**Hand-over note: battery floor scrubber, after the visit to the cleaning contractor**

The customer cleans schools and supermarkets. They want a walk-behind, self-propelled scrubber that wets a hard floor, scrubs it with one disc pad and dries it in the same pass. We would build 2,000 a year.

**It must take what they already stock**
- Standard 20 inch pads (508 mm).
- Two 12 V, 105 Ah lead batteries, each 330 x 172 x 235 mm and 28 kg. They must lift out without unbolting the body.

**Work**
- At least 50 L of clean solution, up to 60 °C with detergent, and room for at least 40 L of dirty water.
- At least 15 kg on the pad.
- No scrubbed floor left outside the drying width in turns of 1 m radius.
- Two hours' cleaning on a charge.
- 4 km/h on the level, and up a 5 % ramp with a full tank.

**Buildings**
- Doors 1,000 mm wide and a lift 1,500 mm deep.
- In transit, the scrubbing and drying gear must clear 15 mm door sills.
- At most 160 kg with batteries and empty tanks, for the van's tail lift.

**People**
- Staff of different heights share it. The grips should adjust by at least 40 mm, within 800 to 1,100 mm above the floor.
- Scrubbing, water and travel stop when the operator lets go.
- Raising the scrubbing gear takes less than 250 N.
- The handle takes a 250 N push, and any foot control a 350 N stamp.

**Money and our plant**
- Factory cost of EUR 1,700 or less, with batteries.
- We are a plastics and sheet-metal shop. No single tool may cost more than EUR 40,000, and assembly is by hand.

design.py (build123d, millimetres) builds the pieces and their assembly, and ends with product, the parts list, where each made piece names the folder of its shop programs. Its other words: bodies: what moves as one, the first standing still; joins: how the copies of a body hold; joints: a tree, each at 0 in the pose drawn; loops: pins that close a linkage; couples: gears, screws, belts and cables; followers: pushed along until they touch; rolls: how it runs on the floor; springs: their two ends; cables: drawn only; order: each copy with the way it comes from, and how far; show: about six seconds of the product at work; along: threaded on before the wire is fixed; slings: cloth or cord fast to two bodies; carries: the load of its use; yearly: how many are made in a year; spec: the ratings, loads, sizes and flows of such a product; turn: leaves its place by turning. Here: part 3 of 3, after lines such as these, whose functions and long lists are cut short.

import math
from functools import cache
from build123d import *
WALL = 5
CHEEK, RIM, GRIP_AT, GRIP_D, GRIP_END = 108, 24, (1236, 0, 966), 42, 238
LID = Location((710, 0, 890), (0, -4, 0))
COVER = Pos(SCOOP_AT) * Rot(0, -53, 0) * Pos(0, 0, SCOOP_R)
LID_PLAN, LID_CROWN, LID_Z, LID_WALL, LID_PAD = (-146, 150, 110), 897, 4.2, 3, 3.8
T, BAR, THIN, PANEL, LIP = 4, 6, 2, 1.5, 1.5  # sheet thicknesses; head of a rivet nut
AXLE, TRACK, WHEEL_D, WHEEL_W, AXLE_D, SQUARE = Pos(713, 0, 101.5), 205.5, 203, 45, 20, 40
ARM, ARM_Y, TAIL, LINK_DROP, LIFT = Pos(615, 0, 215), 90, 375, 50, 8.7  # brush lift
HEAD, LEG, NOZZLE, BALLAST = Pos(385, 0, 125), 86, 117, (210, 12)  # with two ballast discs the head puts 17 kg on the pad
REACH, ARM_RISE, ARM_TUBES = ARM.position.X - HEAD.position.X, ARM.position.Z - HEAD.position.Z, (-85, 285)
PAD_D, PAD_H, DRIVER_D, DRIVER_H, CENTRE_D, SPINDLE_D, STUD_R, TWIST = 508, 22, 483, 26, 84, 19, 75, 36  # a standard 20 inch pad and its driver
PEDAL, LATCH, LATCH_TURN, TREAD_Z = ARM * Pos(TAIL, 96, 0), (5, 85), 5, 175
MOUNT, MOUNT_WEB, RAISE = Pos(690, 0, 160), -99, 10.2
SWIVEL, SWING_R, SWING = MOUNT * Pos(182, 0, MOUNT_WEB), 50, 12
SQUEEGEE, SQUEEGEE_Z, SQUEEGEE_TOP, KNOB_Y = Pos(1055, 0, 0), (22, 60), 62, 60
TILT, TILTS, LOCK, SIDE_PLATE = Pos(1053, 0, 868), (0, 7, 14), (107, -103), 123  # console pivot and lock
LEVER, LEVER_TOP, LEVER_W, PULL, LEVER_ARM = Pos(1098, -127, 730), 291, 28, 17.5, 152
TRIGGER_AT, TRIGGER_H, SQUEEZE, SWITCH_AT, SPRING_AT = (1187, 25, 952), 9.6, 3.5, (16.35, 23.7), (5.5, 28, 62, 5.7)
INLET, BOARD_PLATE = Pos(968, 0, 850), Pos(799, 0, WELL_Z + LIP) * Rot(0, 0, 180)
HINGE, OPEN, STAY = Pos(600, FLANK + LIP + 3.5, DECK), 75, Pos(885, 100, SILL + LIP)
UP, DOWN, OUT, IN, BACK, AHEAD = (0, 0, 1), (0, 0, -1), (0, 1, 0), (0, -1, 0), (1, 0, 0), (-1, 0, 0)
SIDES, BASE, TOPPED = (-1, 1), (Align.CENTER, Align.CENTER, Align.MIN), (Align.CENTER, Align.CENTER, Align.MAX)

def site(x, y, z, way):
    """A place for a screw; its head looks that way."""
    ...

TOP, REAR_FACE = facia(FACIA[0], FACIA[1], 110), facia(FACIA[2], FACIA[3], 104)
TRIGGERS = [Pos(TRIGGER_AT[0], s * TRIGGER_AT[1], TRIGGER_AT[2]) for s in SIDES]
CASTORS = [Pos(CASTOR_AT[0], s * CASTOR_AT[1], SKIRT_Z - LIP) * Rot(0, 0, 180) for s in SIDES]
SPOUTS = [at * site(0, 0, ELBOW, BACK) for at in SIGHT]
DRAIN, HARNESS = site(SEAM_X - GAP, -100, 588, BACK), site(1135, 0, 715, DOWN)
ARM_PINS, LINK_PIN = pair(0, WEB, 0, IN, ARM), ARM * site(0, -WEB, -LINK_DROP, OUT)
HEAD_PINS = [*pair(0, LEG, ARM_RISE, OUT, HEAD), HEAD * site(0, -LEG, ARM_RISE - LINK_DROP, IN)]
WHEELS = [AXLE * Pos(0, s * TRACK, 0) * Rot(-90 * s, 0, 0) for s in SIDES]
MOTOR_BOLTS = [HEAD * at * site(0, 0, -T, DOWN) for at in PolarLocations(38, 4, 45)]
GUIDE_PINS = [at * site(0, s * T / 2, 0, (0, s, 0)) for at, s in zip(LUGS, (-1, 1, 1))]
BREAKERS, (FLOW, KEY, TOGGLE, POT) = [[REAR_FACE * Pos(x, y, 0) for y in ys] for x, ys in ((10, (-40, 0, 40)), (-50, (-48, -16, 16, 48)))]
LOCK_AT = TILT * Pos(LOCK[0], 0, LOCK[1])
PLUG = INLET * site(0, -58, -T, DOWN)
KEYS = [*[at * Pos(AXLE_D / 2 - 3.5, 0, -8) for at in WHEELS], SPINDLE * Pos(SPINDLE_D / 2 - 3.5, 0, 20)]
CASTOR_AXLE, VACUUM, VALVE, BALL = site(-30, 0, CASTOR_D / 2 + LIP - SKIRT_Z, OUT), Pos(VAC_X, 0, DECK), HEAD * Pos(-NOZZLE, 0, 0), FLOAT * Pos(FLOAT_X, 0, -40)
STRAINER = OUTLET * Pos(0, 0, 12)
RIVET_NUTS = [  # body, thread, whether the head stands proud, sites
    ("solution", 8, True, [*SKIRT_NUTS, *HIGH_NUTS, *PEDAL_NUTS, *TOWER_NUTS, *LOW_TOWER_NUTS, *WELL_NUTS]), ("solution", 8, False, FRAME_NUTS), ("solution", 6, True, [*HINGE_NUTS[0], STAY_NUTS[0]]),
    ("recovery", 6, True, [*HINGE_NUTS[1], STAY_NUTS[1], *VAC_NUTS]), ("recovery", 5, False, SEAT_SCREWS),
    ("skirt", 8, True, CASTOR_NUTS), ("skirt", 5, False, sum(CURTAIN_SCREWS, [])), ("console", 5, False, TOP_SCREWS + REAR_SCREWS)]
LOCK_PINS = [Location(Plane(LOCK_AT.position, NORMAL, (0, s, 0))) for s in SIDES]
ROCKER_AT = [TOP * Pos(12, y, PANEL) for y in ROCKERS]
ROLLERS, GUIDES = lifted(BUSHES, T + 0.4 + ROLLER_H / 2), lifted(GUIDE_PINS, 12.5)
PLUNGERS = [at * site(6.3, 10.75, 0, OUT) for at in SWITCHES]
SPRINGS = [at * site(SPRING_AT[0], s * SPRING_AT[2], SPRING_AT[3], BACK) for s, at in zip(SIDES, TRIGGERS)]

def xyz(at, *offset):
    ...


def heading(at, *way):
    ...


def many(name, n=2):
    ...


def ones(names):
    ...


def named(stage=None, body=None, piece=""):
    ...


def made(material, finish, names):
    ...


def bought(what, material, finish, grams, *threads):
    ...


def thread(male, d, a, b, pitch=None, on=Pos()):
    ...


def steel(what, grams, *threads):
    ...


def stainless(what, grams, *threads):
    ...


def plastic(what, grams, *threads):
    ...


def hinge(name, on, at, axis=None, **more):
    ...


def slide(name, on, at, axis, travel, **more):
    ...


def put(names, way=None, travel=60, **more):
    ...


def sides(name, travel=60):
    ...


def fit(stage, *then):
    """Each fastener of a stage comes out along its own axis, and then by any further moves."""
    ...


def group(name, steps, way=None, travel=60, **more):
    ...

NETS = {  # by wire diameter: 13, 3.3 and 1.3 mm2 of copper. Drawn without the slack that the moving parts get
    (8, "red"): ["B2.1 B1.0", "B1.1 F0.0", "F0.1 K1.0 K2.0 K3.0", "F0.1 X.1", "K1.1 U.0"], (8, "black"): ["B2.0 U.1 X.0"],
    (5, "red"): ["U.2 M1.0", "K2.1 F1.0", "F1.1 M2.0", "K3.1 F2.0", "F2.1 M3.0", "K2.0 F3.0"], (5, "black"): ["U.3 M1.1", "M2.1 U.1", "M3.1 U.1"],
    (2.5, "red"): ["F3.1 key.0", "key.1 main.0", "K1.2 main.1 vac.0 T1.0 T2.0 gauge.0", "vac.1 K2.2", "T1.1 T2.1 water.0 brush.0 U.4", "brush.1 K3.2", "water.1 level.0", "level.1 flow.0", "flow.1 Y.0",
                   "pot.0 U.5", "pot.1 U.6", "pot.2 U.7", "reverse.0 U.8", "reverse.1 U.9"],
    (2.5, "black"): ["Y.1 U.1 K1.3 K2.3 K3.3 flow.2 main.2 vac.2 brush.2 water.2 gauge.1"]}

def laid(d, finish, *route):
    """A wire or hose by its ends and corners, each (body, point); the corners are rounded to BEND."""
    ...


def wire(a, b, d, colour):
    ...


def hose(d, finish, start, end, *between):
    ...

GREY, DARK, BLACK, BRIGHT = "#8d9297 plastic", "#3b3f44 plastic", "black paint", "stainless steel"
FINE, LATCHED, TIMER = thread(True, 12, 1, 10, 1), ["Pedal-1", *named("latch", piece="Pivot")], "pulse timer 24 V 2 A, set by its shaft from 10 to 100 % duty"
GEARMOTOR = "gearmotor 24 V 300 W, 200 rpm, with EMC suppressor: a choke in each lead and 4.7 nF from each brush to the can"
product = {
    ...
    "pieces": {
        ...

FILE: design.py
        **made("stainless steel 304", BRIGHT, "Front strip, Rear strip, Wheel lug, Curtain strip, Inlet bracket, Inlet tube, Lock spring, Trigger spring"), **made("FR4", "green", "Gauge board"),
        **made("rubber CR", "black rubber", "Left curtain, Right curtain, Front blade, Rear blade, Lid hinge, Pedal pad"), **made("foam", "black rubber", "Lid gasket, Inlet gasket, Motor seat"),
        "Transaxle": bought("transaxle 24 V 150 W, 120 rpm, with differential", "aluminium", BLACK, 6500),
        "Axle": steel("transaxle 24 V 150 W, 120 rpm, with differential", 1030, *[thread(False, 8, 9.5, -12.5, on=AXLE.inverse() * at) for at in WHEELS]),
        "Brush motor": bought(GEARMOTOR, "steel", BLACK, 8500, *[thread(False, 10, -T, -T - 22, on=HEAD.inverse() * at) for at in MOTOR_BOLTS]),

        "Spindle": steel(GEARMOTOR, 220, thread(False, 8, 0, 20)), "Vacuum motor": bought("two-stage bypass vacuum blower, fan and motor in one case, 24 V 250 W", "aluminium", "aluminium", 2300),
        "Shaft key": steel("parallel key DIN6885 A 6 x 6 x 25", 7),
        "Drive wheel": bought("drive wheel 203 x 45, diamond tread on a nylon hub, keyed bore 20", "PA6", DARK, 1300),
        "Wall roller": bought("wall roller 76 x 24, polyurethane on nylon", "PA6", GREY, 110), "Squeegee wheel": bought("wheel 51 x 24, polyurethane on nylon", "PA6", GREY, 45),
        **{f"Castor {part}": bought("low swivel castor with a 75 mm grey tread, 95 high, plate fitting, 75 kg", material, finish, grams)
           for part, material, finish, grams in (("plate", "zinc steel", "zinc steel", 153), ("fork", "zinc steel", "zinc steel", 194), ("wheel", "PA6", GREY, 87))},
        "Pad": bought("scrubbing pad 508 mm", "felt", "#b0332a plastic", 300),
        "Bumper trim": bought("push-on bumper profile 42 x 12, cut to length", "TPE", "black rubber", 380),
        "Solenoid valve": plastic("solenoid water valve 24 V 8 W, shut at rest, M12x1 outlet, 13 mm hose", 150, thread(True, 12, 0, -20, 1)),
        "Strainer": plastic("tank outlet strainer, 80 mesh, M16x1.5 with sealing ring, 13 mm hose", 60, thread(True, 16, 0, -16, 1.5)),
        "Outlet boss": bought("spin-weld boss with a brass thread M16x1.5", "HDPE", GREY, 20, thread(False, 16, 12, -WALL, 1.5)),
        "Hose tail": bought("spin-weld elbow tail for a 13 mm hose", "HDPE", GREY, 7), "Drain tail": bought("spin-weld hose tail for a 32 mm hose", "HDPE", GREY, 16),
        "Tube end": bought("clear polyurethane sight tube 13 x 17, the end that its clip grips", "TPU", "clear", 2),
        "Hose clip": stainless("worm-drive hose clip 12 to 20 x 9", 12), "Drain clip": stainless("worm-drive hose clip 30 to 45 x 9", 18),
        "Drain cuff": bought("rubber cuff for a 32 mm hose", "rubber EPDM", "black rubber", 14), "Drain plug": bought("rubber bung for a 32 mm hose", "rubber EPDM", "black rubber", 30),
        "Strain relief": plastic("snap-in strain relief bush, 25 mm hole, 5 mm panel, loom 17 mm", 6),
        **{name: bought("float shut-off with a clamp collar for a 50 mm standpipe", "PP", "white plastic", grams) for name, grams in (("Float cage", 130), ("Float ball", 5))},
        "Level switch": stainless("float switch M10 with sealing ring, 180 mm high, opens as its float rises, 24 V 1 A", 70, thread(True, 10, 0, -20)),
        "Lever grip": bought("soft grip for 28 x 6 flat bar", "TPE", "black rubber", 18), "Hole cap": plastic("hole plug 13 mm, 5 mm panel", 1),
        **{name: bought("piano hinge 60 x 1.5, 300 long, stainless, drilled for M6", "stainless steel 304", BRIGHT, 150) for name in ("Lower leaf", "Upper leaf")},
        "Stay strap": bought("polyester webbing strap 30 x 1.5 with two eyelets", "fabric", "black fabric", 12),
        "Battery": bought("deep-cycle lead battery 12 V 105 Ah, group 31", "PP", "black plastic", 28000), "Contactor": plastic("contactor 24 V 80 A with coil diode", 250),
        "Speed controller": bought("reversing motor speed controller 24 V 30 A, with current limit and low-voltage cut-out", "aluminium", "aluminium", 300),
        "Main fuse": plastic("bolt-down fuse 80 A 32 V in its holder", 60), "Charging socket": plastic("battery charging connector 50 A", 40),
        "Motor breaker": plastic("thermal circuit breaker 20 A", 30, FINE), "Control breaker": plastic("thermal circuit breaker 12 A", 30, FINE), "Reverse switch": plastic("toggle switch M12, on-off, 10 A", 25, FINE),
        "Key switch": plastic("key switch 24 V 12 A", 40, FINE), "Key": steel("key switch 24 V 12 A", 6), "Control knob": plastic("control knob 28 x 17", 8),
        "Potentiometer": plastic("potentiometer 4k7 2 W", 25, FINE), "Potentiometer shaft": steel("potentiometer 4k7 2 W", 4),
        "Flow timer": plastic(TIMER, 35, FINE), "Timer shaft": steel(TIMER, 4),
        "Rocker case": plastic("lit rocker switch 32 x 25, 24 V 16 A", 9), "Rocker": bought("lit rocker switch 32 x 25, 24 V 16 A", "PC", "green plastic", 3),
        **{name: plastic("pin-plunger microswitch 28 x 16 x 10, 24 V 16 A", grams) for name, grams in (("Microswitch", 6.1), ("Switch plunger", 0.1))},
        **{f"{'Rivet' if proud else 'Flush'} nut M{d}": stainless(f"sealed blind rivet nut M{d}, closed end, {'flat' if proud else 'reduced'} head, sheet 3-5.5", d, thread(False, d, -7, -21)) for _, d, proud, _ in RIVET_NUTS},
        **{f"Bolt M{d}x{n}": steel(f"hex flange bolt M{d} x {n}, class 8.8, zinc plated, EN 1665", round(0.0062 * d * d * (n + 3 * d)), thread(True, d, 0, -n)) for d, n in ((8, 20), (8, 25), (8, 55), (10, 45))},
        **{f"Screw {size}": {"bought": f"ISO7380 {size}", "material": "stainless steel 304", "finish": BRIGHT} for size in ("M8x20", "M8x45", "M8x80", "M6x20", "M5x16", "M5x20", "M3x6", "M3x20")},
        **{f"Lock nut M{d}": {"bought": f"ISO10511 M{d}"} for d in (3, 5, 8, 10)}, "Pivot rod": {"bought": "ROD M10x275"},
        "Roller sleeve": stainless("spacer sleeve 12 x 8.4 x 34", 15), "Console spacer": plastic("round spacer 25 x 16.2 x 10, nylon", 3),
        "Tapping screw": {"bought": "TAPPING 4.8x16"}, "Panel nut": {"bought": "ISO4035 M12x1"}, "Standoff": {"bought": "STANDOFF M3x8"},
        "Washer M5": {"bought": "ISO7089 M5", "material": "stainless steel 304", "finish": BRIGHT}, "Spring washer": stainless("spring lock washer M8, DIN 127 B, 8.1 x 14.8 x 2", 2),
        **{name: stainless(f"shoulder screw 10 x {n}, M8", 14 + n // 2, thread(True, 8, 0, -13)) for name, n in (("Pivot screw", 8), ("Drive stud", 4.5), ("Wheel screw", 25))},
        "Trigger screw": stainless("shoulder screw 6 x 10, M5", 6, thread(True, 5, 0, -9.5)), "Washer": steel("large washer 8.4 x 24 x 2, ISO 7093", 6),
        **{name: bought(f"{what} M{d} x {n}", "stainless steel 304", "black plastic", grams, thread(True, d, 0, -n))
           for name, what, d, n, grams in (("Thumb screw", "fluted thumb screw 22,", 6, 16, 9), ("Thumb pin", "fluted thumb screw 16,", 5, 50, 10), ("Star knob", "star knob 40,", 8, 20, 30))}},
    "bodies": {body: copies + named(body=body) for body, copies in {
        "frame": ["Solution tank-1"], "axle": ["Axle-1", *many("Shaft key"), *many("Drive wheel"), *many("Hubcap")], "arm": many("Arm bar") + many("Arm tube"), "link": ["Level link-1"],
        "head": ones("Motor bracket, Brush motor, Solenoid valve") + many("Ballast"), "brush": [*ones("Spindle, Drive hub, Drive plate, Pad driver, Pad retainer, Pad"), "Shaft key-3"], "pedal": ones("Pedal, Pedal pad"),
        "mount": ["Squeegee mount-1"], "squeegee": [*ones("Swing plate, Squeegee housing, Front blade, Rear blade, Front strip, Rear strip"), *many("Wheel lug", 3), "Roller bush-5", "Roller bush-6"],
        "lever": ones("Lever, Lever grip"), "cover": ["Fill cover-1"], "lid": ones("Lid, Lid gasket"), "float": ["Float ball-1"], "key": ["Key-1"], "speed": ones("Potentiometer shaft, Control knob"), "flow": ["Timer shaft-1", "Control knob-2"],
        "tank": ones("Recovery tank, Lid hinge, Drain tail, Drain cuff, Drain clip, Vacuum motor, Motor seat, Standpipe, Float cage, Level switch, Upper leaf"),
        "console": [*ones("Console, Lock tube, Lock spring, Left trigger bracket, Right trigger bracket, Switch panel, Gauge board, Rear panel, Control breaker, Reverse switch, Key switch, Potentiometer, Flow timer, Strain relief"),
                    *many("Trigger spring"), *many("Microswitch"), *many("Rocker case", 4), *many("Motor breaker")],
        **{f"{body} {k + 1}": [f"{piece}-{k + 1}"] for body, piece, n in (("roller", "Wall roller", 6), ("guide", "Squeegee wheel", 3), ("fork", "Castor fork", 2), ("castor", "Castor wheel", 2),
           ("lock", "Lock pin", 2), ("trigger", "Trigger", 2), ("plunger", "Switch plunger", 2), ("rocker", "Rocker", 4)) for k in range(n)}}.items()},
    "joins": [
        *[[n, host, "crimp"] for stage, host in (("solution", "Solution tank-1"), ("skirt", "Skirt-1"), ("console", "Console-1"), ("recovery", "Recovery tank-1")) for n in named(stage) if " nut " in n],
        *[[n, "Solution tank-1", "weld"] for n in (*many("Hose tail"), "Outlet boss-1")], *[[n, "Recovery tank-1", "weld"] for n in ones("Drain tail, Standpipe")],  # fittings by spinning, the pipe by hot air
        *[[n, "Switch panel-1", "press"] for n in named("standoffs")], *[[n, "Skirt-1", "snap"] for n in many("Hole cap")],
        *[[tube, bar, "weld"] for tube in many("Arm tube") for bar in many("Arm bar")], *[[f"Wheel lug-{k + 1}", f"{strip} strip-1", "weld"] for k, strip in enumerate(("Front", "Front", "Rear"))],
        *[[*ones(names), how] for how, pairs in {
            "weld": ["Drive hub, Drive plate", "Inlet tube, Inlet bracket"], "glue": ["Pedal pad, Pedal", "Lid gasket, Lid", "Inlet gasket, Inlet bracket", "Motor seat, Vacuum motor"],
            "press": ["Lever grip, Lever", "Drain cuff, Drain tail", "Control knob, Potentiometer shaft"], "clamp": ["Float cage, Standpipe", "Drain clip, Drain cuff"],
            "snap": ["Pad retainer, Pad driver", "Drain plug, Inlet bracket", "Strain relief, Console"]}.items() for names in pairs], ["Control knob-2", "Timer shaft-1", "press"],
        *[[n, "Drive plate-1", "snap"] for n in named("studs", piece="Drive")], *[[n, "Switch panel-1", "snap"] for n in many("Rocker case", 4)], *[[n, "Solution tank-1", "rests"] for n in many("Battery")],
        *[join for k in (1, 2) for join in ([f"Tube end-{k}", f"Hose tail-{k}", "press"], [f"Hose clip-{k}", f"Tube end-{k}", "clamp"])],
        *[[f"Hubcap-{k}", f"Drive wheel-{k}", "snap"] for k in (1, 2)], *[[f"Bumper trim-{k}", f"Curtain strip-{k}", "clamp"] for k in (1, 2)]],
    "joints": [
        hinge("axle", "frame", AXLE, OUT), hinge("arm", "frame", ARM, OUT, range=[0, LIFT], holds_by=LATCHED),  # as the pad wears the arm sinks to -1.5
        hinge("head", "arm", HEAD * Pos(0, 0, ARM_RISE), OUT), hinge("link", "frame", LINK_PIN, OUT), hinge("brush", "head", HEAD),
        hinge("pedal", "arm", PEDAL, OUT, range=[0, LATCH_TURN], after={"arm": LIFT}),  # it stays in its notch until the foot presses it down and forward
        hinge("mount", "frame", MOUNT, IN, range=[0, RAISE]), hinge("squeegee", "mount", SWIVEL, range=[-SWING, SWING]),  # at work the mount sinks to -0.5, onto the wheels
        {**hinge("lever", "frame", LEVER, OUT, holds_by=ones("Lever, Left plate")), "type": "ball", "range": {"tilt": [-0.6, 0.6], "lean": [-3, 0], "turn": [0, PULL]}},  # a hinge with play
        hinge("console", "frame", TILT, OUT, range=[0, TILTS[-1]], after={"lock 1": 6, "lock 2": 6}, holds_by=ones("Lock pin, Left plate")),
        hinge("tank", "frame", HINGE, AHEAD, range=[0, OPEN]), hinge("lid", "tank", LID * Pos(LID_PLAN[0], 0, 19), IN, range=[0, 100], flexes="Lid hinge-1", holds_by="hand"),
        slide("float", "tank", BALL, UP, 28.3, holds_by="load"), slide("cover", "frame", COVER, None, 60, loose=True),
        hinge("key", "console", KEY, range=[0, 90]), hinge("speed", "console", POT, range=[0, 270]), hinge("flow", "console", FLOW, range=[0, 270]),
        *[hinge(f"rocker {k + 1}", "console", at, OUT, range=[0, 20]) for k, at in enumerate(ROCKER_AT)],
        *[hinge(f"roller {k + 1}", "frame" if k < 4 else "squeegee", at) for k, at in enumerate(ROLLERS)], *[hinge(f"guide {k + 1}", "squeegee", at) for k, at in enumerate(GUIDES)],
        *[joint for k, s in enumerate(SIDES) for joint in (
            hinge(f"fork {k + 1}", "frame", CASTORS[k]), hinge(f"castor {k + 1}", f"fork {k + 1}", CASTORS[k] * CASTOR_AXLE), slide(f"lock {k + 1}", "console", LOCK_AT, (0, -s, 0), 6),
            hinge(f"trigger {k + 1}", "console", TRIGGERS[k], (0, 0, -s), range=[0, SQUEEZE]), slide(f"plunger {k + 1}", "console", PLUNGERS[k], BACK, 2.2))]],
    "loops": [{"between": ["link", "head"], "at": xyz(HEAD_PINS[2]), "axis": OUT}],
    "couples": [{"follows": "mount", "drive": "lever.turn", "ratio": RAISE / PULL, "cable": True}],  # the cable only pulls, and is slack while the squeegee rides the floor
    # Foot and hand tip pedal and lever into their notches and out again; the lever is kept there by the pull of its cable
    "followers": [{"joint": "pedal", "between": LATCHED, "toward": 1}, {"joint": "lever.lean", "between": ones("Lever, Left plate"), "toward": -1},
                  *[{"joint": f"plunger {k}", "between": [f"Switch plunger-{k}", f"Trigger-{k}"], "toward": -1} for k in (1, 2)]],
    "springs": [{"copy": "Lock spring-1", "from": ["lock 1", xyz(LOCK_PINS[0], 0, 0, 22)], "to": ["lock 2", xyz(LOCK_PINS[1], 0, 0, 22)]},
                *[{"copy": f"Trigger spring-{k + 1}", "from": [f"trigger {k + 1}", xyz(at)], "to": ["console", xyz(at, 0, 0, SPRING_AT[1] - SPRING_AT[0])]} for k, at in enumerate(SPRINGS)]],
    "slings": [["Stay strap-1", "frame", "tank"]],
    "rolls": {"along": AHEAD, "wheels": [["axle", *many("Drive wheel")], *[[f"castor {k}", f"Castor wheel-{k}"] for k in (1, 2)]], "driven_by": "axle"},
    "cables": [
        hose(44, "black rubber", ("squeegee", SQUEEGEE * Pos(0, 0, 80)), ("frame", INLET * site(0, 0, -30, DOWN)), ["frame", [1045, -20, 420]]),  # suction hose
        laid(38, "black rubber", ("tank", xyz(DRAIN, 0, 0, 6)), ("tank", xyz(DRAIN, 0, 0, 310)), ("frame", (1215, -75, 338)), ("frame", xyz(PLUG, 0, 0, 508)), ("frame", xyz(PLUG, 0, 0, 4))),  # drain hose, in one loop
        laid(17, "clear", ("frame", xyz(STRAINER, 25, 0, 22)), ("frame", xyz(STRAINER, 60, 0, 22)), ("head", xyz(VALVE, 0, 55, 12)), ("head", xyz(VALVE, 0, 20, 12))),  # solution hose
        laid(17, "clear", *[("frame", xyz(SPOUTS[k], 0, 0, z)) for k, z in ((0, 21), (0, 130), (1, 120), (1, 21))]),  # sight tube
        hose(3, "steel", ("mount", MOUNT * site(267, -100, -64, IN)), ("lever", LEVER * site(-LEVER_ARM, 3, 0, IN)),
             ["mount", [957, -109, 102]], ["mount", [957, -111, 130]], ["lever", [946, -135, 700]], ["lever", [946, -135, 724]]),  # lift cable
        *[wire(a, b, *kind) for kind, nets in NETS.items() for net in nets for a, b in zip(net.split(), net.split()[1:])]],
    "order": [
        put("Solution tank"), *fit("solution"), *fit("tails"), put("Outlet boss", DOWN), put("Strainer", DOWN), *fit("clips"), put("Saddle", DOWN, 200), put("Frame", DOWN, 200), *fit("frame"),
        *group("lift", [put("Arm bar"), put(many("Arm tube"), OUT), put("Arm bar-2", OUT), put("Motor bracket", DOWN, 150), put("Brush motor, Spindle", UP, 200), put("Ballast", DOWN, 100), put("Ballast-2", DOWN, 100), *fit("head"),
                        put("Solenoid valve", UP, 130), *fit("valve"), put("Level link", IN), *fit("head pins"), put("Pedal", OUT, 90), put("Pedal pad", UP), *fit("pedal")], DOWN, 350),
        *fit("arm"), *fit("valve clip"), put("Pedal bracket", path=[(0, -100, 0), (200, 0, 0)]), *fit("latch"),
        *group("mount", [put("Squeegee mount"), put("Swing plate", UP), *fit("swing")], DOWN, 10, path=[(400, 0, 0)]), *fit("mount"),
        put("Transaxle, Axle", DOWN, 150), put(many("Axle clamp"), DOWN), *fit("axle"), *[put(f"Shaft key-{k + 1}", heading(at, *BACK), 20) for k, at in enumerate(KEYS)],
        *sides("Drive wheel", 100), *fit("wheels"), *sides("Hubcap"),
        put("Wall roller-3, Wall roller-4", DOWN), put("Roller bush-3, Roller bush-4", DOWN),
        *group("skirt", [put("Skirt"), *fit("skirt"), put(many("Roller sleeve"), UP),
                         *[put(n, (-1, s, 0)) for s, names in zip(SIDES, (("Left curtain", "Curtain strip-1"), ("Right curtain", "Curtain strip-2"))) for n in names], *fit("curtains"),
                         *[put(f"Bumper trim-{k + 1}", (-1, s, 0)) for k, s in enumerate(SIDES)], put(many("Roller bush"), UP), put(many("Wall roller"), UP), *fit("low rollers")], DOWN, 200), *fit("skirt on", (0, 0, -150)),
        *[put(f"Castor plate-{k}, Castor fork-{k}, Castor wheel-{k}", DOWN, 100) for k in (1, 2)], *fit("castors"),
        *group("drive", [put("Drive plate"), put("Drive hub", UP)], DOWN, 100), *fit("spindle"),
        *group("driver", [put("Pad driver"), *fit("studs"), put("Pad", DOWN), put("Pad retainer", DOWN)], DOWN, 80, turn={"at": xyz(HEAD), "axis": UP, "angle": TWIST}),

        *group("squeegee", [put("Squeegee housing"), put("Front blade", AHEAD, 200), put("Rear blade", BACK, 200),
                            *group("front strip", [put("Front strip"), put(many("Wheel lug"), AHEAD)], AHEAD, 200), *group("rear strip", [put("Rear strip"), put("Wheel lug-3", BACK)], BACK, 200), *fit("blades"),
                            *[step for k, at in enumerate(GUIDE_PINS, 1) for step in group(f"guide {k}", [put(f"Squeegee wheel-{k}"), *fit(f"guide {k}")], path=[heading(at, 0, 0, 14), (0, 0, -70)])],
                            *fit("guide nuts", (0, 0, -60)), put("Roller bush-5, Roller bush-6", UP), put("Wall roller-5, Wall roller-6", UP), *fit("ears")], BACK, 300), *fit("knobs"),

        *group("handle", [
            put("Console"), *fit("console"), put("Strain relief", DOWN), put("Pivot tube, Lock tube", OUT, 260), *fit("spacers"), put("Lock spring", OUT, 200), *sides("Lock pin", 120),
            *[step for k, side in enumerate(("Left", "Right")) for step in group(f"switch {k}", [
                put(f"{side} trigger bracket"), put(f"Microswitch-{k + 1}, Switch plunger-{k + 1}", UP), put(f"Trigger spring-{k + 1}", UP), *fit(f"switch {k}")], path=[(0, -SIDES[k] * 5, 0), (0, 0, -70), (0, -SIDES[k] * 51, 0), (0, 0, -40), (200, 0, -40)])],
            *fit("cheeks"), *sides("Trigger", 120), *[put([n], path=[(0, 0, 23), (50, 0, 0), (0, 0, 80)]) for n in named("triggers")], *fit("trigger nuts", (0, 0, -80), (200, 0, -60)),
            *group("top", [put("Switch panel"), *fit("standoffs"), *[put(f"Rocker case-{k}, Rocker-{k}", heading(TOP)) for k in (1, 2, 3, 4)], put("Gauge board", heading(TOP, *DOWN)), *fit("gauge")], heading(TOP), 100),
            *group("rear", [put("Rear panel"), *[put(n, heading(REAR_FACE, *DOWN)) for n in ("Motor breaker-1, Motor breaker-2, Control breaker, Reverse switch", "Key switch, Key", "Potentiometer, Potentiometer shaft", "Flow timer, Timer shaft")],
                            *fit("rear"), put(many("Control knob"), heading(POT))], heading(REAR_FACE), 100), *fit("panels"),
            *group("lever", [put("Left plate"), put("Lever", BACK, 300), put("Lever grip", IN, 80), *fit("lever")], IN, 150), put("Right plate", OUT, 150), put("Pivot rod", OUT, 290), *fit("tilt")], UP, 300),
        *group("inlet", [put("Inlet bracket"), put("Inlet tube", DOWN), put("Inlet gasket", UP), put("Drain plug", DOWN)], UP, 250), *fit("towers", (-200, 0, 0), (0, 0, 200)),
        *group("electrics", [put("Electrical plate"), put([*many("Contactor", 3), *ones("Speed controller, Main fuse, Charging socket")], BACK), *fit("units")], UP, 300), *fit("well"), put(many("Battery"), UP, 300),
        *group("recovery", [put("Recovery tank"), *fit("recovery"), put("Level switch", path=[(0, 0, 45), (262, 0, 0), (0, 92, 0), (0, 0, 360)]), *fit("level"), put("Standpipe", DOWN, 220), put("Float cage, Float ball", path=[(0, 0, 10.5), (270, 0, 0), (0, 0, 260)]),
                            *group("vacuum", [put("Vacuum motor"), put("Motor seat", UP)], DOWN, 100), *fit("vacuum"),
                            *group("lid", [put("Lid"), put("Lid gasket", heading(LID, *DOWN)), put("Lid hinge", heading(LID, *AHEAD)), *fit("lid"), *fit("lid nuts", (0, 0, -50))], heading(LID)), *fit("seat")], UP, 450),
        *[put(f"Drain {piece}", BACK, 100) for piece in ("tail", "cuff", "clip")], put("Lower leaf, Upper leaf", OUT), put("Stay strap", path=[(100, 0, 0), (200, 0, 0)]), *fit("hinge"), put("Fill cover", heading(COVER))],
    "show": [{"move": {"arm": LIFT, "lever.turn": PULL}, "seconds": 1}, {"move": {"arm": 0, "lever.turn": 0}, "seconds": 1},
             {"move": {"key": 90, **{f"rocker {k}": 20 for k in (1, 2, 3, 4)}, "trigger 1": SQUEEZE, "trigger 2": SQUEEZE}, "light": True, "seconds": 0.5},
             {"move": {"brush": 1440, "axle": -340}, "seconds": 2.5, "steady": True}, {"move": {"lid": 80}, "seconds": 0.5}, {"move": {"lid": 0}, "seconds": 0.5}, {"move": {"tank": OPEN}, "seconds": 1}],
    "carries": [{"on": ["Solution tank-1"], "newtons": 800}, {"on": ["Recovery tank-1"], "newtons": 460}],  # both full
    "spec": {"volts": 24, "watts": 700, "run_hours": 2, "size": [1325, 892, 1026], "grams": 141000,
             "work": [{"drive": "lever.turn", "by": "hand", "out": "mount", "travel": RAISE}, {"drive": "trigger 1", "by": "finger", "out": "plunger 1", "travel": 1.8}],
             "flows": [{"of": "water", "bar": 0.05, "in": xyz(STRAINER, 0, 0, -10), "out": xyz(STRAINER, 24, 0, 22), "bore": 6},
                       {"of": "air", "bar": 0.15, "in": xyz(INLET, 0, 0, -25), "out": xyz(VACUUM, 0, 45, 32), "bore": 25}],
             "loads": [{"on": "Console-1", "newtons": 250, "way": AHEAD, "at": GRIP_AT}, {"on": "Pedal pad-1", "newtons": 350, "way": DOWN}]}}
